Subject: Robot that wraps pallets where they stand

We supply packing equipment to warehouses that ship a few dozen mixed pallets a day. They have no room for a fixed wrapping station. We need a battery robot that one person walks to a pallet on the floor, and that then drives round it by itself and winds on stretch film. We expect to sell 300 a year.

Loads run from 800 x 600 mm to 1,200 x 1,000 mm. The film must start no higher than 110 mm above the floor and reach 2,000 mm. Reels are 500 mm wide, up to 250 mm across and 18 kg, on 76 mm cores 500 to 520 mm long. The film must be stretched 200% before it meets the load, with an even pull round corners, and the robot must stop if the film breaks.

It parks under the first rack beam, in a space 2,100 x 1,500 mm and 1,200 mm high. Our lifts allow 400 kg. Fork trucks load it on lorries; their forks are 120 x 35 mm, and access from one side is enough.

It travels at 60 m/min among people and 90 m/min in a fenced area. At 60 it must stop before its wheels reach anything its bumper has touched. It works six hours on a charge and charges overnight from a 230 V socket. Floors are dry, level concrete indoors. EN 415-6 applies.

Parts and assembly should stay under EUR 7,500, and all tooling together under EUR 40,000.

You know our factory: machining, sheet metal, welding, woodwork, coating and assembly in house, with regular suppliers for castings, forgings, extrusions, rubber, plastics, springs and electronics.

**Design reasoning**

## What the brief fixes

- A 500 mm film must travel at least 2,000 - 500 - 110 = 1,390 mm, yet the robot parks under 1,200 mm.
- I allow 52 kg for the film carriage with a full reel. That weight hangs behind the rear axle and tries to lift the steered wheels.
- Driving takes about 154 N: 350 kg x 9.81 x 0.02 for rolling, plus up to 85 N of film pull.
- The cost aim favours few drives. The tooling limit rules out large moulds.

## Reaching 2 m from under a rack beam

| Choice | Options | Decision |
|---|---|---|
| Film lift | Fixed mast; folding mast with hoist; lifting arm | Arm. A fixed mast must reach about 2 m, so it cannot park. A folding one needs a hoist and a fold; the arm needs one actuator |
| Following the load | Scanner and powered steering; wheel that feels the load | Feeler wheel. It needs no steering motor or scanner |
| Traction | Two geared motors; one motor with differential | One motor: one driver and one brake |
| Body | Injection-moulded; vacuum-formed | Vacuum-formed. A mould for a shell nearly 1 m long does not fit the tooling sum |

The arm is 1,000 mm between pivots and hinged 940 mm up. From 42° down to 72° up it lifts 1,000 x (sin 42° + sin 72°) = 1,620 mm. A level rod on 52 mm cranks keeps the carriage upright.

## Lifting 52 kg on a 1 m arm

The actuator pushes 250 mm along the arm. The lowest position is its worst, with a lever of 179 mm. At the top the lever is 113 mm, but the load's moment falls to 185 Nm. With 18 kg of arm at half length, (52 + 9) x 9.81 x cos 42° = 445 Nm, so it needs 2,490 N. The bought actuator gives 3,500 N. It uses 420 of its 430 mm stroke and has its own brake.

The shaft through its eye spans 118 mm between the middles of the arm's sides. The bending is 2,490 x 25.5 mm = 63 Nm, or 82 MPa in a 20 mm shaft of C45. Shoulder and wrist use the same shaft, in bronze bushes.

## Circling without a steering motor

The feeler wheel runs along the load, 786 mm from the kingpin. A tension spring turns the steering toward the load. With the wheels straight it pulls 495 N on an 85 mm lever, 42 Nm. The feeler sits 359 mm ahead of the kingpin, so it presses with 117 N.

At left lock the spring holds about 75 J more than at rest. Let go, the steering would hit its stop with most of that. A damper that works only on the way home takes it out, and leaves the feeler free to ride out over a corner. The kingpin is 30 mm, in two sealed 6206 bearings.

## Driving and stopping

The motor's 1.27 Nm through 25:1 at 85% gives 27 Nm, or 13.5 Nm a wheel. The need is 154 x 0.125 / 2 = 9.6 Nm. At 3,000 rpm the 250 mm wheels run at 94 m/min; the drive is set to 90.

A plastic hoop stands 610 mm ahead of the kingpin, on rods in ball bushings, so that a sideways push does not jam it. Flags on the rods open safety switches. A safety relay stops the robot above 60 m/min unless it is set for a fenced area. Among people it does so above 40 m/min already, unless the arm's side covers a safety switch in the column. The arm leaves that switch within its first 9° of lift, so the control board slows the robot to 40 m/min before it lifts the arm.

## Stretching the film

An 18-tooth pinion drives a 54-tooth wheel on the slow roller, which drives the fast roller's 18 teeth through an idle pinion. The fast roller therefore runs three times as fast: 200% stretch. At 430 rpm its 70 mm surface moves 95 m/min, just above top travel speed. The motor's 5 Nm gives 143 N at that surface.

A sprung dancer roller sets the motor's speed and shows a broken film. A fixed idler after it keeps the film's angle on the dancer constant wherever the load is. The film is laid across open rollers, and a door carrying two idlers closes on it.

## Pieces at 300 a year

| Pieces | Material | Process and what it asks |
|---|---|---|
| Deck, side plates, fork pockets, belly | S235, 4 to 10 mm | Laser-cut, folded, welded; plain bends |
| Arm | S235, 4 mm sides, 3 mm skins | Laser-cut, welded; shaft holes reamed in line afterwards |
| Kingpin, front axle | S355 | Turned on bright bar |
| Joint shafts, roller journals | C45 | Turned |
| Gears | C45, module 2.5 | Turned, broached, hobbed |
| Carriage spine, floor plate and roof plate | Aluminium 6061-T6 | Sawn or laser-cut, then machined; dowel holes reamed together |
| Shell, console surround, gear cover | ABS | Vacuum-formed, trimmed; sloping walls |
| Tiller handle halves | ABS | Injection-moulded in a small tool; 3° draft at the openings |
| Bumper hoop | PP, 6 mm | Cut from sheet, bent hot |
| Counterweights | S235 | Sawn from square bar |

Transaxle, actuator, film motor, wheels, bearings, idlers, damper, batteries, motor drivers and switches are bought. The control board is our own.

## Power and leads

Two 12 V, 110 Ah batteries give 24 V. The three motors draw 21 + 13 + 9 = 43 A at rating, behind an 80 A fuse and two contactors in series. The carriage's leads meet in one junction box. Two cables go from there through the arm, over the shoulder's shaft and down the column, so bending at the joints stays small. The console's leads end in one plug, so the shell lifts off.

## Building and servicing it

1. Weld and coat the chassis; fit the arm's switch, counterweights, transaxle and rear wheels.
2. Fit the steering, front wheels and feeler, then charger and bumper.
3. Lower in the actuator; fit level rod and arm.
4. Build the carriage on a bench and pin it at the wrist.
5. Fit electrics and batteries, lower the shell, then fit the tiller.

The locked console is also the lid over isolator and fuses.

## Check against the brief

| Target | Verdict |
|---|---|
| Film from 110 to 2,000 mm | Top met: 2,215 mm. Bottom not shown: the film leaves the reel at 95 mm, or at 100 mm with a 520 mm core, but stretching narrows it, and its lower edge may then rise by only 10 mm. That rise has to be measured; if it is more, the gears must move from under the floor plate to the roof plate, so that the carriage can hang lower |
| Loads 800 x 600 to 1,200 x 1,000 mm | To be tested |
| Reel and core | Met: room for 250 mm, cones for 76 mm, cores of 500 to 520 mm |
| 200% stretch | Met by the 3:1 gearing; film slip to be tested |
| Even pull, stop on broken film | To be tested |
| Parking space | Met with the arm at its lowest: about 1,895 x 1,316 x 1,025 mm |
| 400 kg | Met on an estimate of 340 kg with a part-used reel, so about 349 kg with a full one; to be weighed |
| Forks 120 x 35 mm | Met from the left: pockets 134 x 38 mm inside |
| 60 and 90 m/min | 90 met by motor and gearing; 60 among people met with the arm at its lowest, missed above that, where 40 is the limit. This stays open: the stop with the arm high must get shorter, or hoop and feeler must move further ahead, or the buyer must agree to 40 while wrapping, which is still to be answered |
| Stop before the wheels arrive | Not shown yet: by my estimates it does, from 60 m/min with the arm at its lowest and from 40 above that; the stops have to be worked out from brake, tyre grip and switching time, then measured, see below |
| Six hours | To be tested: 2.64 kWh allows 440 W on average at most |
| Overnight charge | To be tested: 110 Ah / 12 A is 9.2 h before the final stage |
| Dry, level concrete | Met: lowest point 20 mm up, with the arm down |
| EN 415-6 | To be assessed |
| EUR 7,500 and EUR 40,000 | Not costed. Passive steering, one traction motor, laser-cut weldments and formed shells serve it |

Trade-offs that I accept or must settle in testing:

- From 60 m/min I estimate a stop of 300 mm with the arm low and 410 mm with it high. Running straight, the front wheels' outer edges are 477 mm behind the hoop, which curves back there. At full left lock the outer wheel comes to 429 mm behind the nose. A switch can need 15 mm of push at the nose and 60 mm on a quarter before it opens. From 60 m/min with the arm high, that would leave 477 - 60 - 410 = 7 mm running straight and 429 - 15 - 410 = 4 mm at full lock, too little to trust to an estimate. The safety relay therefore stops the robot above 40 m/min among people unless the column's switch shows the arm at its lowest, which cuts the stop to 410 x 40 / 60 = 273 mm at most. Even with 60 mm of push at full lock, 429 - 60 - 300 = 69 mm are left with the arm low and 429 - 60 - 273 = 96 mm with it high. The stop and the push at the switches have to be measured, the low stop with the arm just short of opening its switch.
- Anything tall that the hoop's nose has touched meets the tiller's foam sleeve, 271 mm ahead of the kingpin. With the hoop 570 mm ahead, that would come 570 - 271 - 15 = 284 mm after a switch opens, less than the stopping distance. The hoop therefore stands 40 mm further ahead, which leaves 786 - 610 - 160 = 16 mm to the feeler wheel, of 160 mm radius, at full left lock, and makes the parked robot 1,895 mm long. The sleeve then follows after 324 mm, only 24 mm more than the estimated stop with the arm low, so the measured stop has to confirm it.
- With the arm level and a full reel, hard braking in reverse comes close to lifting the nose. The two counterweights add 196 N to the front wheels; more would cost mass. The control board therefore holds reverse to a creep whenever the arm is above its lowest position, slow enough that a hard stop keeps the front wheels down; that speed is to be found before release, by test with a full reel.
- Parked, nearly all the weight rests on the rear fork. The pockets are closed, so the robot cannot tip off.
- The feeler's arm blocks fork access from the right.
- The carriage's spine and its four plates stay a matched set, so one plate cannot be swapped alone.

design.py (build123d, millimetres) builds the pieces and their assembly, and ends with product, the parts list, where each made piece names the folder of its shop programs. Part 1 of 5:

FILE: design.py
"""Self-propelled pallet stretch wrapper with a lifting arm. x is its left, y its rear, z up."""
import math
from functools import cache

from build123d import *


def polar(radius, angle, about=(0, 0)):
    return about[0] + radius * math.cos(math.radians(angle)), about[1] + radius * math.sin(math.radians(angle))


# ---- Fasteners
PITCH = {3: 0.5, 4: 0.7, 5: 0.8, 6: 1.0, 8: 1.25, 10: 1.5}
CLEAR = {3: 3.4, 4: 4.5, 5: 5.5, 6: 6.6, 8: 9, 10: 11}
BEARINGS = {"6004": (20, 27, 42, 12), "6204": (20, 28.6, 47, 14), "6206": (30, 40, 62, 16)}  # bore, ring step, outside, width
SEAT_SHOULDER = 3  # behind an outer ring
BEARING_GRIP, BEARING_SLIP = 0.012, 0.01  # an N7 and an H7 seat, on the radius
SUNK = 2.24  # an ISO 10642 head, in diameters
PIVOT_D, PIVOT_L, PIVOT_HOLE = 12, 45, 12.2  # ISO 7379 shoulder screw
DOWEL, DOWEL_L, DOWEL_IN = 6, 24, 12
EDGE_BREAK = 0.3  # on the cut edges of plates that a hand meets; milled or tumbled, and not drawn
LUG_T = 6
LUG_IN = PIVOT_L / 2 - LUG_T
CAP_D, CAP_T, CAP_BOSS = 42, 4, 2
LOCK_WASHER = {6: (10.8, 1.8, 6.5), 10: (16.6, 2, 10.7)}  # outside, thickness, bore

# ---- Shell: one row a level: z, left side, right side, ear, nose, front corner, tail, rear corner, front blend, rear blend, bay wall, its slant
DOME_ROWS = [  # the right side, with the bay for the arm
    (190, 385, -246, -372, -392, -250, 568, 494, 34, 90, -170, 8),
    (300, 379, -240, -360, -386, -248, 560, 486, 36, 90, -176, 8),
    (410, 373, -234, -330, -376, -246, 540, 462, 42, 88, -182, 8),
    (490, 369, -230, -296, -364, -244, 512, 428, 50, 84, -186, 10),
    (550, 362, -227, -266, -348, -242, 484, 394, 60, 80, -189, 16),
    (590, 344, -225, -246, -334, -242, 458, 374, 68, 78, -191, 24),
    (630, 308, -222, -226, -315, -242, 430, 356, 72, 76, -193, 36),
    (680, 255, -210, -210, -284, -234, 388, 332, 72, 74, -176, 50),
    (740, 190, -184, -184, -232, -200, 328, 292, 72, 72, -130, 50),
    (790, 137, -150, -150, -168, -144, 266, 240, 66, 66, -76, 50),
    (826, 98, -108, -108, -102, -82, 204, 184, 56, 56, -22, 40),
    (848, 58, -60, -60, -34, -22, 138, 126, 36, 36, 20, 22),
    (856, 16, -16, -16, 30, 33, 74, 71, 10, 10, 46, 6),
]
SHELL_T, SHELL_RIM, SHELL_DRAFT = 4, 214, 3.1
ARCH_FRONT, ARCH_REAR, ARCH_TOP, ARCH_R = -248, 425, 276, 58
RELIEF_REAR = 505  # the right rim is cut back to the deck as far as this
SHELL_SCREW_Z, SHELL_SCREW_PITCH = 300, 170
RAILS = {1: (58, 4), -1: (228, 2)}  # side: middle, screws
BREATHER_D, BREATHERS = 10, [(18 * k, z) for k in range(10) for z in (745, 763)]  # let battery gas and warm air out, high on the right

# ---- Console, in its own frame: x to the rear, y up the slope, z out
CONSOLE_AT, CONSOLE_SLOPE = (209, 44, 708), 43
CONSOLE = Plane(CONSOLE_AT, x_dir=(0, 1, 0), z_dir=(math.sin(math.radians(CONSOLE_SLOPE)), 0, math.cos(math.radians(CONSOLE_SLOPE))))
SURROUND_T, SEAT_GAP = 3, 0.15
SURROUND_R, SURROUND_Y, SURROUND_LOW, SURROUND_LOW_R, SURROUND_CORNER = 321, -93, -285, 800, 70
NOTCH_R, NOTCH_DEPTH = 120, 36
OVAL_A, OVAL_B, OVAL_END_R = 213, 162, 135
PANEL_TOP, PANEL_T, PANEL_LEDGE, SHELL_OPENING = -7, 2, 18, 32
PANEL_STUDS = [*[(i * 167, j * 89) for i in (-1, 1) for j in (-1, 1)], *[(0, j * (OVAL_B - PANEL_LEDGE / 2)) for j in (-1, 1)]]  # flush under the paint
GRIP_SLOT = (80, 14, -266)
LATCH_Y, LOCK_D, LOCK_BEZEL = -218, 16, 20
LOCK_NUT_AT, LOCK_NOTCH, CAM_AT, CAM_R, CAM_T, CAM_SQUARE = 0.5, (26, -230), 10.2, 28, 2, 6
LID_AXIS, LID_SWING, LID_HINGE_X, HINGE_STUDS = (230, -67), 63, 55, (99, 117)
HINGE_BLOCK, HINGE_DROP, HINGE_LEAF_T = (76, 150), 12, 3
HINGE_SCREWS = [(i * 27, j * 12) for i in (-1, 1) for j in (-1, 1)]
SCREEN_AT, SCREEN, SCREEN_CUT = (-20, 1), (253, 198), (229, 174)
SCREEN_SCREWS = [(i * (SCREEN[0] / 2 - 6), j * 70) for i in (-1, 1) for j in (-1, 1)]
KEY_AT, START_AT, STOP_AT, BUTTON_HOLE = (130, 42), (162, 2), (140, -43), 22.3

# ---- Chassis
DECK_Z, DECK_T, HALF_W, SIDE_T = 265, 10, 374, 6
DECK_TOP = DECK_Z + DECK_T
DECK_NOSE, DECK_REAR = -350, 495
POCKET_W, POCKET_H, POCKET_T, POCKET_R, POCKET_Y = 142, 42, 4, 5, (-175, 137)
SIDE_LOW, SIDE_FRONT = 23, -226
VENT_AT, VENT_PITCH, VENT_D = (128, 170), (24, 16), 8
BELLY_FRONT, BELLY_REAR, BELLY_Z, BELLY_T = -75, 183, 25, 5
BELLY_FLOOR = BELLY_Z + BELLY_T
HATCH_AT, HATCH, CHARGER_X = (135, 6), (330, 112), 110
INLET_AT, INLET_CUT = (110, 170), (28, 32)  # IEC 60320 C14 with fuse
INLET_SCREWS = [(INLET_AT[0] + side * 19, INLET_AT[1]) for side in (-1, 1)]
WEIGHT, WEIGHT_AT, WEIGHT_SCREWS = (170, 90, 90), (207, -233), (-55, 55)  # keep the steered wheels down with the arm level
MOTOR_CABLE_AT, TILLER_CABLE_Z, EARTH_AT = (225, 305), 215, (-215, 54)

# ---- Traction
REAR_Y, REAR_D, REAR_W, REAR_OUT = 355, 250, 60, 353
REAR_Z = REAR_D / 2
HANGER_X, HANGER_W, HANGER_T, HANGER_Z, HANGER_BOLT, PAD_T = 225, 150, 6, 150, 37, 12
AXLE_TUBE_END, HALF_SHAFT_IN = 286, 200
TRACTION_MOTOR = (85, 65)  # behind and above the axle
GUARDED_SPEED, ARM_UP_SPEED = 60, 40

# ---- Steering, in its own frame: x ahead, y to the left
KING_Y, STEER_RIGHT, STEER_LEFT = -272, 38, 60  # at rest the spring holds it on its right stop
STEER = Location((0, KING_Y, 0), (0, 0, -90 - STEER_RIGHT))
FRONT_D, FRONT_W, FRONT_TRACK, FRONT_AXLE = 200, 50, 260, 25
KING_COLLAR, SPRING_PEG, CROSS_PIN = 38, 16, 10
FRONT_Z = FRONT_D / 2
BEAM, BEAM_WALL, BEAM_Z, BEAM_BACK, BEAM_FRONT = 90, 8, 161, -45, 164
BEAM_LOW, BEAM_TOP = BEAM_Z - BEAM / 2, BEAM_Z + BEAM / 2
HOUSING_H, HOUSING_FLANGE, HOUSING_PILOT, KING_SEAT, KING_SPACER, KING_FLAT = 70, 12, 72, 8, 4, 11
HOUSING_SCREWS = [polar(48, 90 * k) for k in range(4)]
LEVER_Z, LEVER_T, LEVER_R, LEVER_W, POST_R, POST_D = DECK_TOP + HOUSING_H + KING_SPACER, 12, 85, 28, 92, 20
STOP_D, BUFFER_D, BUFFER_H, BUFFER_Z = 30, 56, 24, LEVER_Z - 8
LEVER_SWING = (STEER_RIGHT + STEER_LEFT) / 2
POST_ANGLE = LEVER_SWING + math.degrees(math.asin((LEVER_W + BUFFER_D) / 2 / POST_R))
POSTS = [polar(POST_R, 90 - side * POST_ANGLE, (0, KING_Y)) for side in (1, -1)]
LEVER_PIN_AT = polar(LEVER_R, 90 - LEVER_SWING, (0, KING_Y))
ANCHOR_AT, ANCHOR_D, STEER_SPRING_Z = (322, LEVER_PIN_AT[1]), 30, 404
DAMPER_Z, DAMPER_D, DAMPER_TUBE, DAMPER_ROD, DAMPER_PIN, DAMPER_EYE_W = 457, 26, 215, 10, 12, 16  # over the spring, on the same two posts
DAMPER_L, DAMPER_STROKE = ANCHOR_AT[0] - LEVER_PIN_AT[0], 2 * LEVER_PIN_AT[0]
DAMPER_PIN_TOP = DAMPER_Z + DAMPER_EYE_W / 2 + 0.5
CORNER_SENSOR_AT, CORNER_SENSOR_L, SENSING_GAP = (-164, -304), 74, 2  # the feeler's tube covers it from 28 degrees right
CORNER_SLOT = 44  # sets that angle from 23 to 33

# ---- Tiller, in the steering frame as (ahead, up)
TILLER, TILLER_WALL, TILLER_R, TILLER_CENTRE, TILLER_FROM, TILLER_TO = 30, 2.5, 664, (-414, 382), -21, 56
TILLER_FOOT, TILLER_TAIL, TILLER_TIP, TILLER_SWING = 62, 20, 108, 52  # on its stop it passes over the bumper at any lock
TILLER_PIN = polar(TILLER_FOOT, TILLER_FROM - 90, polar(TILLER_R, TILLER_FROM, TILLER_CENTRE))
TILLER_PAD, PAD_AT, PAD_SCREWS = (40, 20, 3), 34, (-13, 13)
TILLER_STOP_PIN = polar((TILLER + CROSS_PIN) / 2 + TILLER_PAD[2], TILLER_FROM - TILLER_SWING, polar(PAD_AT, 90 + TILLER_FROM - TILLER_SWING, TILLER_PIN))
TILLER_SPRING_PIN, TILLER_BUSH = (35, 166), 16
TILLER_BUFFER, TILLER_BUFFER_Z, STOP_SCREW_Z, BUFFER_SQUEEZE = (25, 20), 197, 176, 9  # the screw stops the tiller before the buffer is crushed
STOP_PLATE_Z = (166, BEAM_TOP)  # the spring swings under it
TILLER_EYE, EYE_AT, EYE_T, EYE_WEB = 24, 46, 4, 5
WRAP_FROM, WRAP_TO, WRAP_TURNS = -11, 40, 11
GRIP_D, GRIP_WALL, GRIP_OUT, GRIP_R, GRIP_LEGS = 18, 1.5, 130, 55, (-58, 88)
HEAD, HEAD_FROM, HEAD_TO, HEAD_SCREWS = 56, 12, 132, (28, 58)
HEAD_R, HEAD_END_R, HEAD_ROOT_R, HEAD_DRAFT = 10, 4, 0.6, 3  # the mould shuts off on this draft in the openings for tube, grips and switch
HEAD_WALL, HEAD_SEAT, HEAD_RIB, ROCKER = 2.5, 21, 72, (22, 16)

# ---- Feeler, in the steering frame
FEELER_TUBE, FEELER_ROOT, FEELER_KNEE, FEELER_LOW, FEELER_HIGH = (50, 30, 3), 130, -250, 191, 275
FEELER_TURN, FEELER_SLOPE, FEELER_FLAT, FEELER_REACH, FEELER_TIP = 27, 30, 150, 504, 42
FLANGE_T, FLANGE_BACK, TAPPED_T, FLANGE_SCREWS = 8, 68, 10, [(82, 186), (108, 140), (148, 140)]
FEELER_D, FEELER_W, FEELER_RIM, FEELER_Z, FEELER_HUB_Z = 320, 100, 132, 158, 168
SPINDLE_D, SPINDLE_TOP, COLLAR_H, COLLAR_SCREW, COLLAR_TURN = 22, 423, 18, 5, 150
SPINDLE_FLAT, FEELER_DOWN, FEELER_UP = 9, 75, 40  # the set screw bears on a flat, whose ends limit the setting
FEELER_AT = polar(FEELER_REACH, FEELER_TURN - 90, (FEELER_ROOT, FEELER_KNEE))

# ---- Bumper
BAND_X, BAND_T, BAND_H, BAND_Z, BAND_END, BAND_NOSE = 362, 6, 100, 33, -203, -882  # a switch opens within 15 at the nose and 60 on a quarter
BAND_SIDE_R, BAND_SIDE_TURN, BAND_LAND = 700, 20, 10
CLAMP_Y, CLAMP_T, CLAMP_SCREWS = -218, 3, (12.5, 37.5, 62.5, 87.5)
SHOE_T, SHOE_Y = 4, -194
ROD_D, ROD_X, ROD_Z, GUIDE_Y, CLIP_T, FLAG_W, FLAG_T = 12, 270, 52, -110, 1.1, 30, 3
BALL_BUSH, BALL_FLANGE, BALL_BUSH_SCREWS = (21, 30), (42, 27, 6), (-16, 16)  # LMH12
GUIDE_SCREWS, BUMPER_SENSOR_Z, BUMPER_TRAVEL = (-193, -156), ROD_Z + 28, BELLY_FRONT - GUIDE_Y - CLIP_T

# ---- Column and arm
COLUMN_X, COLUMN_Y, COLUMN, COLUMN_WALL, COLUMN_TOP = -315, -82, 100, 5, 886
HINGE_Z, LAMP_Z = 940, 797
ARM_SWITCH_AT = (-54, 820)  # the lower edge of the arm's left side leaves it in the first 9 degrees of lift
ARM_W, ARM_R, ARM_SIDE_T, ARM_SKIN_T, ARM_LIP = 122, 79, 4, 3, 56
ARM_L = 1000
ARM_POSE, ARM_LOW, ARM_HIGH = -39.5, -42, 72
ARM_IN = ARM_W - 2 * ARM_SIDE_T
ARM_FLOOR, ARM_TOP_L = (435, ARM_L - 200), ARM_L - 90  # the floor keeps a hand's room from the actuator
ARM_EDGES, EDGE_W, EDGE_H = (330, ARM_L - 60), 14, 12  # a safety edge under each side, from the actuator to past the deck
HEAD_PLATE_R, HEAD_PLATE_T = 70, 15
HOOD_T, HOOD_FROM, HOOD_NOTCH, HOOD_TO = 1.5, 62, 108, 222
JOINT_SHAFT, JOINT_PLAY, JOINT_FLOAT, JOINT_BUSH = 20, 0.08, 1, 25  # the float on each side takes up welding and paint
BUSH_FLANGE = (ARM_IN - COLUMN) / 2 - JOINT_FLOAT
SHAFT_L, SHAFT_HEAD, SHAFT_HEAD_T, SHAFT_FLAT, SHAFT_STOP = ARM_W + 0.5, 30, 5, 12, (24, 8)
CRANK_R, CRANK_ANGLE, CRANK_PIN, LEVEL_T, LEVEL_BUSH = 52, 105, 12, 8, 18
JACK_FOOT, JACK_ON_ARM, JACK_EYE_W, JACK_D, JACK_COLLAR = (26, 258), (250, -40), 32, 46, 49  # it swings on trunnions in the deck
JACK_SLOT, JACK_PLATE, JACK_PLATE_T = (-363, -190, -11, 64), (-HALF_W, -248, -28, 86), 6
JACK_HOLE, JACK_HOLE_Y = 54, JACK_FOOT[0] + 2.3  # leaves 6 at most round the tube
JACK_PLATE_SCREWS = [(COLUMN_X + side * 45, y) for side in (1, -1) for y in (-19, 76)]
RIB_W, RIB_X, RIB_SCREWS = 64, JACK_COLLAR / 2 + 0.3 + BUSH_FLANGE, (-22, 22)
COLUMN_CABLE_Y, PIN_HOLE, PIN_WAY, LEVEL_PIN_L = -54, CRANK_PIN + 0.05, CRANK_PIN + 2, COLUMN + 9
SHAFT_HOLES = [(0, 0), JACK_ON_ARM, (ARM_L, 0)]
PIN_WAY_AT = polar(CRANK_R, CRANK_ANGLE - ARM_POSE, (ARM_L, 0))
WRIST = polar(ARM_L, ARM_POSE, (COLUMN_Y, HINGE_Z))


def jack_eye(angle):
    return polar(JACK_ON_ARM[1], angle + 90, polar(JACK_ON_ARM[0], angle, (COLUMN_Y, HINGE_Z)))


def jack_length(angle):
    return math.dist(jack_eye(angle), JACK_FOOT)


# ---- Film carriage, in plan from the wrist
PLATE_T, FLOOR_Z, ROOF_Z = 15, 108, 649
FLOOR_LOW, ROOF_TOP = FLOOR_Z - PLATE_T, ROOF_Z + PLATE_T
CARRIAGE_SIDE = -HALF_W - SIDE_T - COLUMN_X  # in line with the chassis; a Euro pallet's corners pass 90 beyond this
SPINE, SPINE_FRONT = (COLUMN - 2 * HEAD_PLATE_T, 40), 45
SPINE_Y = SPINE_FRONT + SPINE[1] / 2
SPINE_SCREWS, SPINE_DOWELS = [(side * 14, SPINE_Y) for side in (1, -1)], [(side * 28, SPINE_Y + side * 12) for side in (1, -1)]
SPINE_TAPS = {4: 11, 8: 22, 10: 22}  # thread: depth
WRIST_SCREWS, WRIST_DOWELS = (-20, 40), (-42, 62)  # above the wrist
FLOOR_CORNERS = [(CARRIAGE_SIDE, SPINE_FRONT, 30), (256, SPINE_FRONT, 35), (290, 118, 35), (75, 352, 35), (CARRIAGE_SIDE, 352, 35)]
ROOF_CORNERS = [(CARRIAGE_SIDE, SPINE_FRONT, 10), (45, SPINE_FRONT, 10), (104, 160, 20), (100, 238, 25), (-22, 348, 20), (CARRIAGE_SIDE, 325, 20)]
# The stretch head has a frame of its own: u from the fast roller to the slow one, v toward the door.
# The film runs from the reel behind the door's first idler, over the slow roller, behind the second idler, over the fast roller,
# round the dancer and off the exit idler. Both strands on the dancer keep their way, wherever the load is
FAST_AT, ROW_ANGLE, ROLLER_PITCH = (-12, 300), -42, 110


def in_head(u, v):
    return polar(v, ROW_ANGLE + 90, polar(u, ROW_ANGLE, FAST_AT))


MODULE, WHEEL_TEETH, PINION_TEETH, GEAR_W, GEAR_BORE, BACKLASH = 2.5, 54, 18, 14, 16, 0.15
GEAR_TOP, GEAR_CENTRES, PINION_CENTRES = FLOOR_LOW - 1, MODULE * (WHEEL_TEETH + PINION_TEETH) / 2, MODULE * PINION_TEETH
GEAR_PIN_L = GEAR_W + 2
KEY, KEY_L, KEY_DEPTH, HUB_KEYWAY = 5, 12, 3, (GEAR_BORE / 2 + 2.3, 5.05)  # DIN 6885
SLOW_AT = in_head(ROLLER_PITCH, 0)
IDLE_GEAR_AT = polar(PINION_CENTRES, ROW_ANGLE + math.degrees(math.acos((PINION_CENTRES ** 2 + ROLLER_PITCH ** 2 - GEAR_CENTRES ** 2) / (2 * PINION_CENTRES * ROLLER_PITCH))), FAST_AT)
FILM_MOTOR_AT, FILM_MOTOR_L = polar(GEAR_CENTRES, ROW_ANGLE - 70, SLOW_AT), 215
FILM_MOTOR_SCREWS = [polar(31, 45 + 90 * k, FILM_MOTOR_AT) for k in range(4)]
ROLLER_D, ROLLER_TUBE, ROLLER_WALL, ROLLER_BORE, ROLLER_END, ROLLER_PLUG = 70, 64, 4, 57, 17, 20
IDLER_D, IDLER_L, IDLERS = 30, 518, [(1.5 * ROLLER_PITCH, -17), (0.5 * ROLLER_PITCH, -17)]
EXIT_AT, EXIT_L = (CARRIAGE_SIDE + IDLER_D / 2, 228), ROOF_Z - FLOOR_Z
DANCER_AT, DANCER_R, DANCER_REST, DANCER_SWING, DANCER_PIN_R, DANCER_T, DANCER_GAP = in_head(88, -57), 52, 220, 30, 30, 8, 3
DANCER_TOP, DANCER_NECK, DANCER_SPRING_Z = FLOOR_Z + DANCER_GAP + 2 * DANCER_T + IDLER_L, 8.2, ROOF_TOP + 14
DANCER_BAR, DANCER_JOURNAL, DANCER_PIVOT, DANCER_BUSH, DANCER_PIN = 16, 22, 12, 18, 12
DANCER_PIN_AT, DANCER_POST_AT = polar(DANCER_PIN_R, DANCER_REST, DANCER_AT), (20, 125)
PHOTOCELL_AT, PHOTOCELL_AIM = (-41, 76), 33  # ahead of square, so that it looks at the load at every height of the arm
GUARD_U, GUARD_V, GUARD_T, GUARD_LIP = (38, 172), -38, 2, 12  # 6 from rollers and idlers, and less
GUARD_TAB, GUARD_TABS, GUARD_SCREW_V, GUARD_NOTCH = 18, (85, 125), -29, (148, 14)
DOOR_AT, DOOR_V, DOOR_T, DOOR_SWING, DOOR_BRACE, DOOR_BRACE_AT = (-34, -8), 41, 1.5, 70, (25, 1.5), (0.5 * ROLLER_PITCH, 27)
DOOR_HANDLE, DOOR_HANDLE_U = (120, 40, 14), 85  # centres, rise, bar
DOOR_PIN, DOOR_PIN_L, DOOR_LUG_T, DOOR_LIFT, DOOR_FINGER, DOOR_TAIL = 8, 26, 6, 5, -28, (192, 18, 12)  # the tail's angle, length and width
DOOR_STOPS = [(143, DOOR_FINGER - DOOR_PIN / 2), polar(DOOR_TAIL[2] + DOOR_PIN, DOOR_TAIL[0] + DOOR_SWING + 30, DOOR_AT)]
DOOR_TOP = FLOOR_Z + DOOR_LIFT + 2 * DOOR_LUG_T + IDLER_L
LATCH_AT, LATCH_PIN, LATCH_LIFT = (143, -16), 6, 6
DOOR_SWITCH_AT, DOOR_SWITCH_L = (161, -36), 45  # looks down at a tongue of the upper lug, which leaves it in the door's first 4 degrees
COVER_H, COVER_T, COVER_WALL, COVER_FLANGE, COVER_R = 28, 2.7, 2.2, 12, 5  # the wall thins more than the flange in forming
COVER_SCREWS = [polar(COVER_FLANGE / 2 - 1, math.degrees(math.atan2(b[1] - a[1], b[0] - a[0])) + 90, ((a[0] + b[0]) / 2, (a[1] + b[1]) / 2))
                for a, b in zip(FLOOR_CORNERS, FLOOR_CORNERS[1:] + FLOOR_CORNERS[:1])]
REEL_AT, REEL_D, REEL_W, REEL_CORE, REEL_POST, CONE_FLANGE, DRAG_T = (228, 104), 180, 500, 76, 25, 12, 3
CORE_L, CORE_LONGEST, CONE_POCKET = 510, 520, 27  # it takes cores from 500
REEL_Z = FLOOR_Z + DRAG_T + CONE_FLANGE
REEL_POST_L = DRAG_T + 2 * CONE_FLANGE + CORE_LONGEST + 0.5
REEL_FLAT, REEL_FLAT_L, THRUST_D, THRUST_T = 11, 52, 35, 1.5  # the flat keeps the thrust washer, and so spring and knob, from turning
KNOB_STUD = 40  # the spring is slack with 10 of it still in the post
BOX, BOX_Z, BOX_EAR = (80, 110, 50), 540, 7
GLANDS = {  # on the junction box, seen from the front: place, way out, thread
    "trunk": ((22, -55), -90, 16), "safety": ((-22, -55), -90, 16), "dancer": ((22, 55), 90, 12), "photocell": ((-22, 55), 90, 12),
    "door": ((40, 39), 0, 12), "motor": ((40, 13), 0, 16), "floor edge": ((40, -13), 0, 12), "arm edge": ((40, -39), 0, 12),
}

# ---- Electrics, on the upright plate as (y, z)
BATTERY, BATTERY_X, BATTERY_Y, BATTERY_GAP = (176, 410, 227), -24, 55, 10
TIE_ROD_Y, KERB_T, KERB_PLAY = (BATTERY_Y - 145, BATTERY_Y + 145), 6, 2
BACK_X, BACK_T, BACK_Y, BACK_TOP, BACK_FOOT_X, BACK_SCREWS = 166, 4, (-150, 325), 595, 192, (-130, 120, 308)
UNITS = {  # middle, (length, height, depth)
    "traction": ((215, 360), (130, 90, 45)), "lift": ((50, 355), (80, 70, 35)), "film": ((-70, 355), (80, 70, 35)),
    "contactor 1": ((175, 470), (56, 64, 50)), "contactor 2": ((270, 470), (56, 64, 50)), "isolator": ((55, 567), (60, 50, 40)),
    "fuse": ((155, 570), (70, 28, 28)), "branches": ((262, 562), (90, 50, 32)), "socket": ((-70, 575), (70, 24, 26)),
}
UNIT_EAR, CHARGER = 6, (240, 96, 70)
RAIL_AT, RAIL_L, RELAY_W = (66, 474), 110, 67.5
BOARD_AT, BOARD, BOARD_T, BOARD_LIFT = (-70, 495), (140, 100), 1.6, 8
BOARD_HOLES = [(i * (BOARD[0] / 2 - 5), j * (BOARD[1] / 2 - 5)) for i in (-1, 1) for j in (-1, 1)]
BOARD_PLUGS = {"supply": (50, 40), "relay": (18, 40), "buttons": (-16, 40), "screen": (-46, 40), "tiller": (-42, -40), "corner": (-14, -40), "drivers": (14, -40), "lamp": (42, -40)}
SENSOR, SENSOR_HOLES = (40, 26, 12), (-14, 14)
FLAG_Y = BELLY_REAR + SENSOR[2] + SENSING_GAP

# ---- Springs: wire, outside, coils, free length, fitted length
EYE_HOOK = polar(TILLER / 2 + TILLER_EYE - EYE_WEB / 2, TILLER_FROM + 180, polar(EYE_AT, TILLER_FROM + 90, TILLER_PIN))
STEER_SPRING = (7, 70, 16, 249, DAMPER_L + SPRING_PEG + 7)
TILLER_SPRING = (4, 30, 21, 136, math.dist(TILLER_SPRING_PIN, EYE_HOOK) + (CROSS_PIN + math.hypot(EYE_WEB, EYE_T)) / 2 + 4)
BUMPER_SPRING = (1.2, 18, 7, 63, GUIDE_Y - SHOE_T - BALL_BUSH[1] - SHOE_Y)  # 8 N each
DANCER_SPRING = (3.2, 25, 8, 67, math.dist(DANCER_PIN_AT, DANCER_POST_AT) + DANCER_NECK + 3.2)  # 25 to 85 N of film
REEL_SPRING = (2.5, 32, 4, 56, CONE_POCKET - THRUST_T + CORE_LONGEST - CORE_L + 0.5)  # presses the reel on its felt with 77 N

FOOT = (Align.CENTER, Align.CENTER, Align.MIN)
FLIP = Rot(180, 0, 0)


# ======== Sketches and cutters that several pieces use
def outline(*corners):
    """A flat outline through corners (x, y) or (x, y, radius)."""
    with BuildSketch(mode=Mode.PRIVATE) as sketch:
        area = sum(a[0] * b[1] - b[0] * a[1] for a, b in zip(corners, corners[1:] + corners[:1]))
        Polygon(*[c[:2] for c in corners[::1 if area > 0 else -1]], align=None)
        for c in corners:
            if len(c) > 2:
                fillet(sketch.vertices().sort_by_distance((c[0], c[1], 0))[0], c[2])
    return sketch.sketch


def band(start, heading, thickness, *moves):
    """The section of a bent strip. Its right-hand face starts at start; a move is a length, or (degrees to the left, inside radius)."""
    right, left, here = [], [], start
    for move in moves:
        if isinstance(move, tuple):
            turn, radius = move
            centre = polar(radius + thickness if turn > 0 else -radius, heading + 90, here)
            spots = [(polar(-(radius + thickness) if turn > 0 else radius, heading + 90 + turn * f, centre), heading + turn * f) for f in (0, 0.5, 1)]
        else:
            spots = [(here, heading), (polar(move, heading, here), heading)]
        draw = Edge.make_three_point_arc if len(spots) == 3 else Edge.make_line
        right.append(draw(*[p for p, _ in spots]))
        left.append(draw(*[polar(thickness, h + 90, p) for p, h in spots]))
        here, heading = spots[-1]
    face = Face(Wire([*right, Edge.make_line(right[-1] @ 1, left[-1] @ 1), *left, Edge.make_line(left[0] @ 0, right[0] @ 0)]))
    return face if face.normal_at().Z > 0 else -face


def oval(grow):
    """The console's four-centre oval, grown all round."""
    a, b, r = OVAL_A + grow, OVAL_B + grow, OVAL_END_R + grow
    big = (a * a + b * b - 2 * a * r) / (2 * (b - r))
    x, y = polar(r, math.degrees(math.atan2(big - b, a - r)), (a - r, 0))
    ring = [(x, -y), (a, 0), (x, y), (0, b), (-x, y), (-a, 0), (-x, -y), (0, -b), (x, -y)]
    return Face(Wire([Edge.make_three_point_arc(*ring[k:k + 3]) for k in range(0, 8, 2)]))


def spun(*profile):
    """A solid of revolution about z, from (radius, z) corners."""
    return Solid.revolve(Face(Wire.make_polygon([(r, 0, z) for r, z in profile])), 360, Axis.Z)


def tap_hole(d, depth):
    """A blind tapped hole going down from z = 0, with the drill's run-out and point."""
    core, floor = (d - PITCH[d]) / 2, depth + 3 * PITCH[d]
    return spun((0, 0), (d / 2, 0), (d / 2, -depth), (core, -depth), (core, -floor), (0, -floor - core * math.tan(math.radians(31))))


def sunk_hole(d, depth):
    """A countersunk clearance hole for ISO 10642, going down from z = 0."""
    return spun((0, 0), (SUNK * d / 2, 0), (CLEAR[d] / 2, (CLEAR[d] - SUNK * d) / 2), (CLEAR[d] / 2, -depth), (0, -depth))


def dowel_hole():
    """A blind reamed hole going down from z = 0, with the drill's run-out and point."""
    r, core, floor = DOWEL / 2, DOWEL / 2 - 0.1, DOWEL_IN + 2
    return spun((0, 0), (r, 0), (r, 0.5 - floor), (core, 0.5 - floor), (core, -floor), (0, -floor - core * math.tan(math.radians(31))))


def bearing_seat(size, play=0):
    """A sliding seat in a carriage plate, with a lead-in going down from z = 0 and a shoulder for the outer ring."""
    _, _, outside, width = BEARINGS[size]
    r, shoulder = outside / 2 + BEARING_SLIP, outside / 2 - SEAT_SHOULDER
    return spun((0, 0), (r + 1, 0), (r, -1), (r, -width - play), (shoulder, -width - play), (shoulder, -PLATE_T), (0, -PLATE_T))


def facing(point, way):
    """A place at point with its z along way."""
    return Location(Plane(point, z_dir=way))


def across(x, y=0, z=0, turn=0):
    """A place whose z points to the robot's left, with x to the rear and y up, then turned about that z."""
    return Location(Plane((x, y, z), x_dir=(0, 1, 0), z_dir=(1, 0, 0))) * Rot(0, 0, turn)


def upright(left, ahead=0, up=0, turn=0):
    """A place in the steering frame with x ahead, y up and z to the right."""
    return STEER * Location(Plane((ahead, left, up), x_dir=(1, 0, 0), z_dir=(0, -1, 0))) * Rot(0, 0, turn)


def drill(d, *spots):
    """Round holes in the sketch that is being drawn."""
    return [Pos(*spot) * Face(Wire.make_circle(d / 2)) for spot in spots]


def box_section(w, h, wall):
    with BuildSketch(mode=Mode.PRIVATE) as sketch:
        RectangleRounded(w, h, 2 * wall)
        RectangleRounded(w - 2 * wall, h - 2 * wall, wall, mode=Mode.SUBTRACT)
    return sketch.sketch


def ring(bore, outside, length, edge=0.5):
    """A turned ring, chamfered on all four edges."""
    a, b = bore / 2, outside / 2
    with BuildPart() as part:
        add(spun((a + edge, 0), (b - edge, 0), (b, edge), (b, length - edge), (b - edge, length), (a + edge, length), (a, length - edge), (a, edge)))
    return part.part


def shaft(*steps, taps=(), edge=0.8):
    """A turned shaft from z = 0 through steps of (diameter, length), chamfered at both ends; taps are (0 or 1 for the end, thread, depth)."""
    profile, z = [], 0
    for d, length in steps:
        profile += [(d / 2, z), (d / 2, z + length)]
        z += length
    first, last = profile[0][0], profile[-1][0]
    with BuildPart() as part:
        add(spun((0, 0), (first - edge, 0), (first, edge), *profile[1:-1], (last, z - edge), (last - edge, z), (0, z)))
        for end, d, depth in taps:
            add(facing((0, 0, z * end), (0, 0, 2 * end - 1)) * tap_hole(d, depth), mode=Mode.SUBTRACT)
    return part.part


@cache
def make_spring(sizes, hooks=True):
    """The coils as a plain tube, between two loops that lie in y = 0."""
    wire, outside, _, _, fitted = sizes
    loop = (outside - wire) * hooks
    with BuildPart() as part:
        with Locations((0, 0, 0.9 * loop)):
            Cylinder(outside / 2, fitted - 1.8 * loop, align=FOOT)
        Hole(outside / 2 - wire)
        if hooks:
            with Locations((0, 0, loop / 2), (0, 0, fitted - loop / 2)):
                Torus(loop / 2, wire / 2 - 0.05, rotation=(90, 0, 0))
            with Locations((0, 0, 0.9 * loop - wire), (0, 0, fitted - 0.9 * loop)):
                Box(outside - wire, wire / 2, wire, align=FOOT)
            Box(2 * outside, 2 * outside, fitted, align=FOOT, mode=Mode.INTERSECT)
    return part.part


def even_rows(rows, count):
    """Rows at even steps, on curves that pass through the given ones and never overshoot them."""
    steps = [math.dist((a[0], a[1], a[4]), (b[0], b[1], b[4])) for a, b in zip(rows, rows[1:])]
    rates = [[(v - u) / h for u, v in zip(a, b)] for a, b, h in zip(rows, rows[1:], steps)]
    slopes = [rates[0], *([2 * p * q / (p + q) if p * q > 0 else 0 for p, q in zip(a, b)] for a, b in zip(rates, rates[1:])), rates[-1]]
    out = []
    for i in range(count):
        s, k = i * sum(steps) / (count - 1), 0
        while k < len(steps) - 1 and s > steps[k]:
            s, k = s - steps[k], k + 1
        t, h = s / steps[k], steps[k]
        out.append([(1 + 2 * t) * (1 - t) ** 2 * a + t * (1 - t) ** 2 * h * p + t * t * (3 - 2 * t) * b + t * t * (t - 1) * h * q
                    for a, b, p, q in zip(rows[k], rows[k + 1], slopes[k], slopes[k + 1])])
    return out


def dome_ring(z, left, right, ear, nose, front, tail, rear, front_blend, rear_blend, bay, bay_slant):
    """One level of the dome as a chain of curves, each (start, corner, end)."""
    def toward(a, b, d):
        return a + (b - a).normalized() * d
    def bow(x, apex, corner):
        return apex + (corner - apex) * (x / left) ** 2
    def slope(x, apex, corner):
        return 2 * (corner - apex) * x / left ** 2
    def bow_curve(x0, x1, apex, corner):
        return [Vector(x0, bow(x0, apex, corner), z), Vector((x0 + x1) / 2, bow(x0, apex, corner) + slope(x0, apex, corner) * (x1 - x0) / 2, z), Vector(x1, bow(x1, apex, corner), z)]
    def met(curve, end, x):
        a, b = curve[1], curve[end]
        return a + (b - a) * ((x - a.X) / (b.X - a.X))
    rise = (z - DOME_ROWS[0][0]) / (DOME_ROWS[-1][0] - DOME_ROWS[0][0])
    ear_blend = front_blend * (1 + 1.2 * rise * (1 - rise))
    face = bow_curve(ear + ear_blend, left - front_blend, nose, front)
    back = bow_curve(left - rear_blend, right + rear_blend, tail, rear)
    a, b, c, d = met(face, 2, left), met(back, 0, left), met(back, 2, right), met(face, 0, ear)
    e, f = Vector(ear, bay, z), Vector(right, bay + bay_slant, z)
    lip = cove = min((f - e).length * 0.4, 24)
    corners = [face, [face[2], a, toward(a, b, front_blend)], [toward(b, a, rear_blend), b, back[0]], back, [back[2], c, toward(c, f, rear_blend * 0.9)],
               [toward(f, c, cove), f, toward(f, e, cove)], [toward(e, f, lip), e, toward(e, d, min(lip, (e.Y - d.Y) * 0.3))], [toward(d, e, (e.Y - d.Y) * 0.6), d, face[0]]]
    chain = []
    for k, curve in enumerate(corners):
        chain.append(curve)
        following = corners[(k + 1) % len(corners)][0]
        if following is not curve[2]:
            chain.append([curve[2], (curve[2] + following) / 2, following])
    return chain


@cache
def dome(inset=0.0):
    """The solid inside the dome's skin, moved in by inset."""
    rings = [dome_ring(*row) for row in even_rows(DOME_ROWS, 30)]
    spots = [[p for a, b, c in ring for p in (a, (a + b * 2 + c) / 4)] for ring in rings]
    wires = []
    for k, ring in enumerate(rings):
        along = [t for a, b, c in ring for t in (b - a, c - a)]
        up = [q - p for p, q in zip(spots[max(k - 1, 0)], spots[min(k + 1, len(rings) - 1)])]
        moved = [p - t.cross(u).normalized() * inset for p, t, u in zip(spots[k], along, up)]
        if k in (0, len(rings) - 1):
            moved = [Vector(p.X, p.Y, spots[k][0].Z - inset * (k > 0)) for p in moved]
        ends = moved[2::2] + moved[:1]
        wires.append(Wire([Edge.make_bezier(a, m * 2 - (a + c) / 2, c) for a, m, c in zip(moved[::2], moved[1::2], ends)]))
    return Solid.make_loft(wires)


def on_dome(start, way, inset=0.0):
    """Where a line from outside meets the skin, and the skin's normal there."""
    return min(dome(inset).find_intersection_points(Axis(start, way)), key=lambda hit: (hit[0] - Vector(start)).length)


def rail_holes(count):
    return [(k - (count - 1) / 2) * SHELL_SCREW_PITCH for k in range(count)]


@cache
def shell_screws():
    return [facing(*on_dome((side * 600, middle + y, SHELL_SCREW_Z), (-side, 0, 0))) for side, (middle, count) in RAILS.items() for y in rail_holes(count)]


@cache
def latch_place():
    return facing(*on_dome(CONSOLE.from_local_coords((0, LATCH_Y, 200)), -CONSOLE.z_dir))


def arch_outline():
    """The cut over the left side plate and rear wheel, as (y, z)."""
    return outline((ARCH_FRONT, 150), (ARCH_REAR, 150), (ARCH_REAR, ARCH_TOP, ARCH_R), (ARCH_FRONT, ARCH_TOP, 8))


def shell_windows():
    with BuildSketch(mode=Mode.PRIVATE) as sketch:
        add(oval(SHELL_OPENING))
        with Locations((0, LOCK_NOTCH[1] + 30)):
            SlotOverall(60, LOCK_NOTCH[0], rotation=90)
        with Locations((0, GRIP_SLOT[2])):
            SlotOverall(*GRIP_SLOT[:2])
    return sketch.sketch


@cache
def make_shell():
    with BuildPart() as part:
        add(dome())
        add(dome(SHELL_T), mode=Mode.SUBTRACT)
        split(bisect_by=Plane.XY.offset(SHELL_RIM))
        extrude(Plane.YZ * arch_outline(), 500, mode=Mode.SUBTRACT)
        with Locations((0, ARCH_FRONT, ARCH_TOP)):
            Box(500, RELIEF_REAR - ARCH_FRONT, 100, align=(Align.MAX, Align.MIN, Align.MAX), mode=Mode.SUBTRACT)
        extrude(CONSOLE.offset(-80) * shell_windows(), 120, mode=Mode.SUBTRACT)
        breathers = [(facing(*on_dome((-600, y, z), (1, 0, 0))), BREATHER_D) for y, z in BREATHERS]
        for place, d in [(p, CLEAR[5]) for p in shell_screws()] + breathers:
            with Locations(place):
                Cylinder(d / 2, 20, mode=Mode.SUBTRACT)
    return part.part


def surround_outline():
    with BuildSketch(mode=Mode.PRIVATE) as sketch:
        with Locations(Pos(0, SURROUND_Y) * Rot(0, 0, -90)):
            Circle(SURROUND_R)
        with Locations((0, SURROUND_LOW + SURROUND_LOW_R)):
            Circle(SURROUND_LOW_R, mode=Mode.INTERSECT)
        fillet(sketch.vertices(), SURROUND_CORNER)
        with Locations((0, SURROUND_LOW + NOTCH_DEPTH - NOTCH_R)):
            Circle(NOTCH_R, mode=Mode.SUBTRACT)
        fillet(sketch.vertices().sort_by(Axis.Y)[:2], 12)
    return sketch.sketch


def surround_body(depth):
    """The dome under the surround with the panel's dish sunk in it, depth below the surround's outer face."""
    floor, grow = PANEL_TOP - PANEL_T - depth, 0.5 + depth * math.tan(math.radians(22.5))
    dish = Solid.make_loft([Pos(0, 0, floor + rise) * oval(grow + rise).outer_wire() for rise in (0, 35)], ruled=True)
    body = CONSOLE.to_local_coords(dome(depth - SURROUND_T - SEAT_GAP)).cut(dish)
    return body.fillet(10 - depth, [e for e in body.edges() if all(p.Z > floor + 1 and math.hypot(p.X / (OVAL_A + 34), p.Y / (OVAL_B + 34)) < 1 for p in (e @ 0, e @ 1))
                                    and (e @ 0.5).Z > floor + 1])


@cache
def make_surround():
    with BuildPart() as part:
        add(surround_body(0))
        add(surround_body(SURROUND_T), mode=Mode.SUBTRACT)
        extrude(Plane.XY.offset(-90) * (surround_outline() - oval(-PANEL_LEDGE)), 130, mode=Mode.INTERSECT)
        with Locations(*PANEL_STUDS):
            Hole(CLEAR[5] / 2)
        with Locations(CONSOLE.location.inverse() * latch_place()):
            Cylinder(LOCK_D / 2 + 0.1, 20, mode=Mode.SUBTRACT)
    return part.part


def make_panel():
    with BuildPart() as part:
        with BuildSketch():
            add(oval(0))
            with Locations(SCREEN_AT):
                RectangleRounded(*SCREEN_CUT, 3, mode=Mode.SUBTRACT)
            add(drill(BUTTON_HOLE, KEY_AT, START_AT, STOP_AT) + drill(CLEAR[3], *[(SCREEN_AT[0] + x, SCREEN_AT[1] + y) for x, y in SCREEN_SCREWS]), mode=Mode.SUBTRACT)
            add(drill(4, *PANEL_STUDS, *[(side * LID_HINGE_X, y) for side in (1, -1) for y in HINGE_STUDS]), mode=Mode.SUBTRACT)
        extrude(amount=PANEL_T)
    return part.part


LID_PIN = Pos(CONSOLE.from_local_coords((0, *LID_AXIS)))


@cache
def make_hinge_block():  # fills the crown over the lid's hinges
    with BuildPart() as part:
        with BuildSketch():
            RectangleRounded(*HINGE_BLOCK, 8)
        extrude(amount=40)
        add((LID_PIN * Pos(0, 0, HINGE_DROP)).inverse() * dome(SHELL_T + SEAT_GAP), mode=Mode.INTERSECT)
        with Locations(*[(x, side * LID_HINGE_X + y) for side in (1, -1) for x, y in HINGE_SCREWS]):
            Cylinder(1.6, 11, align=FOOT, mode=Mode.SUBTRACT)
    return part.part


# ======== Chassis
WEIGHT_HOLES = [(side * WEIGHT_AT[0] + x, WEIGHT_AT[1]) for side in (1, -1) for x in WEIGHT_SCREWS]
RIB_HOLES = [(COLUMN_X + side * (RIB_X + HEAD_PLATE_T / 2), JACK_FOOT[0] + y) for side in (1, -1) for y in RIB_SCREWS]


def make_deck():
    front = POCKET_Y[0] - POCKET_W / 2
    nose = [(150, DECK_NOSE, 40), (300, -280, 40), (335, front), (HALF_W, front + 6)]
    x0, x1, y0, y1 = JACK_SLOT
    with BuildPart() as part:
        with BuildSketch():
            add(outline(*nose, (HALF_W, 400, 40), (325, DECK_REAR, 30), (-HALF_W, DECK_REAR, 60), *[(-c[0], *c[1:]) for c in nose[::-1]]))
            add(outline((x0, y0, 8), (x1, y0, 8), (x1, y1, 8), (x0, y1, 8)), mode=Mode.SUBTRACT)
            with Locations(HATCH_AT):
                RectangleRounded(*HATCH, 6, mode=Mode.SUBTRACT)
            add(drill(HOUSING_PILOT + 0.3, (0, KING_Y)) + drill(8, *[(x, KING_Y + y) for x, y in HOUSING_SCREWS]) + drill(30, (COLUMN_X, COLUMN_CABLE_Y), MOTOR_CABLE_AT) + drill(12.2, *POSTS, ANCHOR_AT), mode=Mode.SUBTRACT)
            add(drill(10, *WEIGHT_HOLES) + drill(8, *[(BATTERY_X, y) for y in TIE_ROD_Y]) + drill(6, *JACK_PLATE_SCREWS, *[(BACK_FOOT_X, y) for y in BACK_SCREWS]), mode=Mode.SUBTRACT)
            with Locations(CORNER_SENSOR_AT):
                SlotOverall(CORNER_SLOT, 12.4, rotation=90 + math.degrees(math.atan2(CORNER_SENSOR_AT[1] - KING_Y, CORNER_SENSOR_AT[0])), mode=Mode.SUBTRACT)
        extrude(amount=DECK_T)
    return part.part


def make_side_plate(side):
    sill, (front, rear) = DECK_Z - POCKET_H + POCKET_T, POCKET_Y
    inner, outer = POCKET_W / 2 - POCKET_T, POCKET_W / 2
    nose = [(front - outer, sill), (front - outer, 155, 3), (SIDE_FRONT, 155, 3)] if side > 0 else [(-160, sill), (-160, 150, 10), (SIDE_FRONT, 150, 3)]  # right: cut back for the feeler arm
    with BuildPart() as part:
        with BuildSketch():
            add(outline((SIDE_FRONT, SIDE_LOW, 6), (BELLY_REAR, SIDE_LOW, 3), (BELLY_REAR, sill - 12, 3), (rear + outer, sill - 12, 3), (rear + outer, sill),
                        (rear - inner, sill, 3), (rear - inner, DECK_TOP), (front + inner, DECK_TOP), (front + inner, sill, 3), *nose))
            add(drill(CLEAR[4], *[(y, ROD_Z) for y in GUIDE_SCREWS]), mode=Mode.SUBTRACT)
            if side > 0:
                with Locations(VENT_AT), GridLocations(*VENT_PITCH, 4, 4):
                    Circle(VENT_D / 2, mode=Mode.SUBTRACT)
            else:
                with Locations(INLET_AT):
                    RectangleRounded(*INLET_CUT, 2, mode=Mode.SUBTRACT)
                add(drill(3, *INLET_SCREWS), mode=Mode.SUBTRACT)
        extrude(amount=SIDE_T)
    return part.part


def channel(width, legs, t, radius):
    """A U whose floor lies on y = 0, about x = 0; legs are the outside heights at -x and +x."""
    corner = radius + t
    return band((-width / 2, legs[0]), -90, t, legs[0] - corner, (90, radius), width - 2 * corner, (90, radius), legs[1] - corner)


@cache
def make_fork_pocket():
    with BuildPart() as part:
        extrude(Plane.YZ * channel(POCKET_W, (POCKET_H, POCKET_H), POCKET_T, POCKET_R), HALF_W, both=True)
    return part.part


def make_belly():
    middle = (BELLY_FRONT + BELLY_REAR) / 2
    taps = [(CHARGER_X + side * (CHARGER[0] / 2 + UNIT_EAR), HATCH_AT[1]) for side in (1, -1)]
    rods = [(side * ROD_X, ROD_Z - BELLY_Z) for side in (1, -1)]
    with BuildPart() as part:
        extrude(Plane.YZ * Pos(middle, 0) * channel(BELLY_REAR - BELLY_FRONT, (DECK_Z - BELLY_Z, DECK_Z - POCKET_H - BELLY_Z), BELLY_T, 5), HALF_W, both=True)
        with BuildSketch(Plane.XZ.offset(-BELLY_FRONT)):
            add(drill(ROD_D + 2, *rods) + drill(16, (0, TILLER_CABLE_Z - BELLY_Z)))
        extrude(amount=-BELLY_T, mode=Mode.SUBTRACT)
        with BuildSketch(Plane.XZ.offset(-BELLY_REAR)):
            add(drill(BALL_BUSH[0] + 1, *rods) + drill(4, *[(x + step, z) for x, z in rods for step in BALL_BUSH_SCREWS]))
            add(drill(4, *[(x + step, BUMPER_SENSOR_Z - BELLY_Z) for x, _ in rods for step in SENSOR_HOLES]))
        extrude(amount=BELLY_T, mode=Mode.SUBTRACT)
        with BuildSketch():
            add(drill(4, *taps) + drill(5, EARTH_AT))
        extrude(amount=BELLY_T, mode=Mode.SUBTRACT)
    return part.part


def make_jack_plate():  # covers the right-hand part of the deck's slot, and carries the actuator
    x0, x1, y0, y1 = JACK_PLATE
    with BuildPart() as part:
        with BuildSketch():
            add(outline((x0, y0, 5), (x1, y0, 5), (x1, y1, 5), (x0, y1, 5)))
            add(drill(JACK_HOLE, (COLUMN_X, JACK_HOLE_Y)) + drill(CLEAR[6], *JACK_PLATE_SCREWS) + drill(CLEAR[8], *RIB_HOLES), mode=Mode.SUBTRACT)
        extrude(amount=JACK_PLATE_T)
    return part.part


@cache
def make_jack_rib():
    half, top = RIB_W / 2, DECK_TOP - JACK_FOOT[1]
    with BuildPart() as part:
        with BuildSketch():
            add(outline((-half, top), (-half, -26, 20), (half, -26, 20), (half, top)))
            Circle(JOINT_BUSH / 2, mode=Mode.SUBTRACT)
        extrude(amount=HEAD_PLATE_T)
        add([facing((y, top, HEAD_PLATE_T / 2), (0, 1, 0)) * tap_hole(8, 16) for y in RIB_SCREWS], mode=Mode.SUBTRACT)
    return part.part

@cache
def make_weight():
    with BuildPart() as part:
        Box(*WEIGHT)
        add([Pos(x, 0, WEIGHT[2] / 2) * sunk_hole(10, WEIGHT[2]) for x in WEIGHT_SCREWS], mode=Mode.SUBTRACT)
    return part.part


@cache
def make_hanger():
    with BuildPart() as part:
        extrude(Plane.YZ * channel(HANGER_W, (DECK_Z - HANGER_Z,) * 2, HANGER_T, 8), 30, both=True)
        with Locations((0, HANGER_BOLT), (0, -HANGER_BOLT)):
            Hole(CLEAR[10] / 2)
    return part.part


RAIL_FOOT, RAIL_T, RAIL_R, RAIL_LEG = 14, 5, 5, 30


def rail_face():
    """A point on the outside of the rail's upright at the screws' height, as (out, up)."""
    root = polar(RAIL_R + RAIL_T, SHELL_DRAFT, (0, RAIL_R + RAIL_T))
    return polar((SHELL_SCREW_Z - DECK_TOP - SHELL_T * math.sin(math.radians(SHELL_DRAFT)) - root[1]) / math.cos(math.radians(SHELL_DRAFT)), 90 + SHELL_DRAFT, root)


def make_shell_rail(count):
    out, up = rail_face()
    with BuildPart() as part:
        extrude(Plane.XZ * band((-RAIL_FOOT, 0), 0, RAIL_T, RAIL_FOOT, (90 + SHELL_DRAFT, RAIL_R), RAIL_LEG), rail_holes(count)[-1] + 15, both=True)
        with Locations(*[Pos(out, y, up) * Rot(0, 90 - SHELL_DRAFT, 0) for y in rail_holes(count)]):
            Cylinder(2.5, 3 * RAIL_T, mode=Mode.SUBTRACT)
    return part.part


@cache
def make_kerb():
    with BuildPart() as part:
        with BuildSketch():
            half, gap = BATTERY[0] + BATTERY_GAP / 2 + KERB_PLAY, BATTERY_GAP / 2 - KERB_PLAY
            right = [(half + 5, -20, 4), (half + 5, 24, 2), (half, 24, 2), (half, 0, 3), (gap, 0, 3), (gap, 30, 2)]
            add(outline(*right, *[(-c[0], *c[1:]) for c in right[::-1]]))
        extrude(amount=KERB_T)
    return part.part


def make_column():
    with BuildPart() as part:
        extrude(box_section(COLUMN, COLUMN, COLUMN_WALL), COLUMN_TOP - DECK_TOP)
        with Locations(facing((0, -COLUMN / 2, LAMP_Z - DECK_TOP), (0, -1, 0))):
            Hole(8, COLUMN_WALL + 1)
        with Locations(facing((COLUMN / 2, ARM_SWITCH_AT[0] - COLUMN_Y, ARM_SWITCH_AT[1] - DECK_TOP), (1, 0, 0))):
            Hole(6, COLUMN_WALL + 1)
    return part.part


@cache
def make_head_plate():
    neck = HINGE_Z - COLUMN_TOP
    with BuildPart() as part:
        with BuildSketch():
            with Locations(Rot(0, 0, -90)):
                Circle(HEAD_PLATE_R)
            with Locations((0, -neck)):
                Rectangle(2 * HEAD_PLATE_R, 30, align=(Align.CENTER, Align.MAX), mode=Mode.SUBTRACT)
                Rectangle(COLUMN - 2, neck, align=(Align.CENTER, Align.MIN))
            add(drill(JOINT_BUSH, (0, 0)) + drill(PIN_HOLE, polar(CRANK_R, CRANK_ANGLE)), mode=Mode.SUBTRACT)
        extrude(amount=HEAD_PLATE_T)
        add(facing((0, HEAD_PLATE_R, HEAD_PLATE_T / 2), (0, 1, 0)) * tap_hole(4, 9), mode=Mode.SUBTRACT)
    return part.part


@cache
def make_wrist_plate():
    rear, low, high = SPINE_FRONT + SPINE[1], WRIST_DOWELS[0] - 12, WRIST_DOWELS[1] + 10
    with BuildPart() as part:
        with BuildSketch():
            add(outline((-32, -28, 25), (SPINE_FRONT, low, 20), (rear, low, 5), (rear, high, 5), (-32, high, 20)))
            add(drill(JOINT_BUSH, (0, 0)) + drill(PIN_HOLE, polar(CRANK_R, CRANK_ANGLE)), mode=Mode.SUBTRACT)
            add(drill(CLEAR[8], *[(SPINE_Y, z) for z in WRIST_SCREWS]) + drill(DOWEL, *[(SPINE_Y, z) for z in WRIST_DOWELS]), mode=Mode.SUBTRACT)
        extrude(amount=HEAD_PLATE_T)
    return part.part


def make_hood():
    """Lies with the short flat of its lower edge on z = 0 and curls up about y."""
    width, centre, lead = ARM_IN - 2, (0, 0, HEAD_PLATE_R + HOOD_T), 3
    with BuildPart() as part:
        extrude(Plane.XZ * band((-lead, 0), 0, HOOD_T, lead, (HOOD_TO - HOOD_FROM, HEAD_PLATE_R)), width / 2, both=True)
        with BuildSketch(Plane.XZ):
            add(outline(centre[::2], *[polar(120, HOOD_TO - angle - 90, centre[::2]) for angle in (HOOD_NOTCH, HOOD_FROM - 10)]))
        extrude(amount=28, both=True, mode=Mode.SUBTRACT)
        with Locations(*[Pos(centre) * Rot(0, 270 - HOOD_TO, 0) * Pos(0, side * (COLUMN - HEAD_PLATE_T) / 2, HEAD_PLATE_R) for side in (1, -1)]):
            Cylinder(CLEAR[4] / 2, 10, mode=Mode.SUBTRACT)
    return part.part


# ======== Steering
def make_king_housing():
    _, _, seat, width = BEARINGS["6206"]
    r, pilot, top = seat / 2 - BEARING_GRIP, HOUSING_PILOT / 2, HOUSING_H
    with BuildPart() as part:
        add(spun((r + 0.5, -5), (pilot - 1, -5), (pilot, -4), (pilot, 0), (58, 0), (58, HOUSING_FLANGE), (39, HOUSING_FLANGE), (39, top - 1), (38, top), (r + 0.8, top),
                 (r, top - 0.8), (r, top - width), (r - 3, top - width), (r - 3, KING_SEAT + width), (r, KING_SEAT + width), (r, KING_SEAT), (r + 0.5, KING_SEAT - 1)))
        with Locations(*HOUSING_SCREWS):
            Hole(CLEAR[8] / 2)
    return part.part


KING_L = LEVER_Z + LEVER_T - 0.5 - BEAM_LOW


def make_kingpin():
    collar = DECK_TOP + KING_SEAT - BEAM_TOP
    with BuildPart() as part:
        add(shaft((24.8, BEAM), (KING_COLLAR, collar), (30, KING_L - BEAM - collar), taps=[(1, 10, 24)]))
        with Locations((0, 0, LEVER_Z - 1 - BEAM_LOW)), PolarLocations(KING_FLAT, 4):
            Box(10, 40, 20, align=(Align.MIN, Align.CENTER, Align.MIN), mode=Mode.SUBTRACT)
    return part.part


def make_king_spacer():
    return ring(30.1, KING_COLLAR, KING_SPACER)


def make_king_sleeve():
    return ring(30.1, KING_COLLAR, HOUSING_H - KING_SEAT - 2 * BEARINGS["6206"][3])


def make_lever():
    with BuildPart() as part:
        with BuildSketch():
            Circle(28)
            with Locations((LEVER_R / 2, 0)):
                SlotCenterToCenter(LEVER_R, LEVER_W)
            with BuildSketch(mode=Mode.SUBTRACT):
                Circle(15.1)
                Rectangle(2 * KING_FLAT + 0.2, 2 * KING_FLAT + 0.2, mode=Mode.INTERSECT)
            add(drill(12.2, (LEVER_R, 0)), mode=Mode.SUBTRACT)
        extrude(amount=LEVER_T)
    return part.part
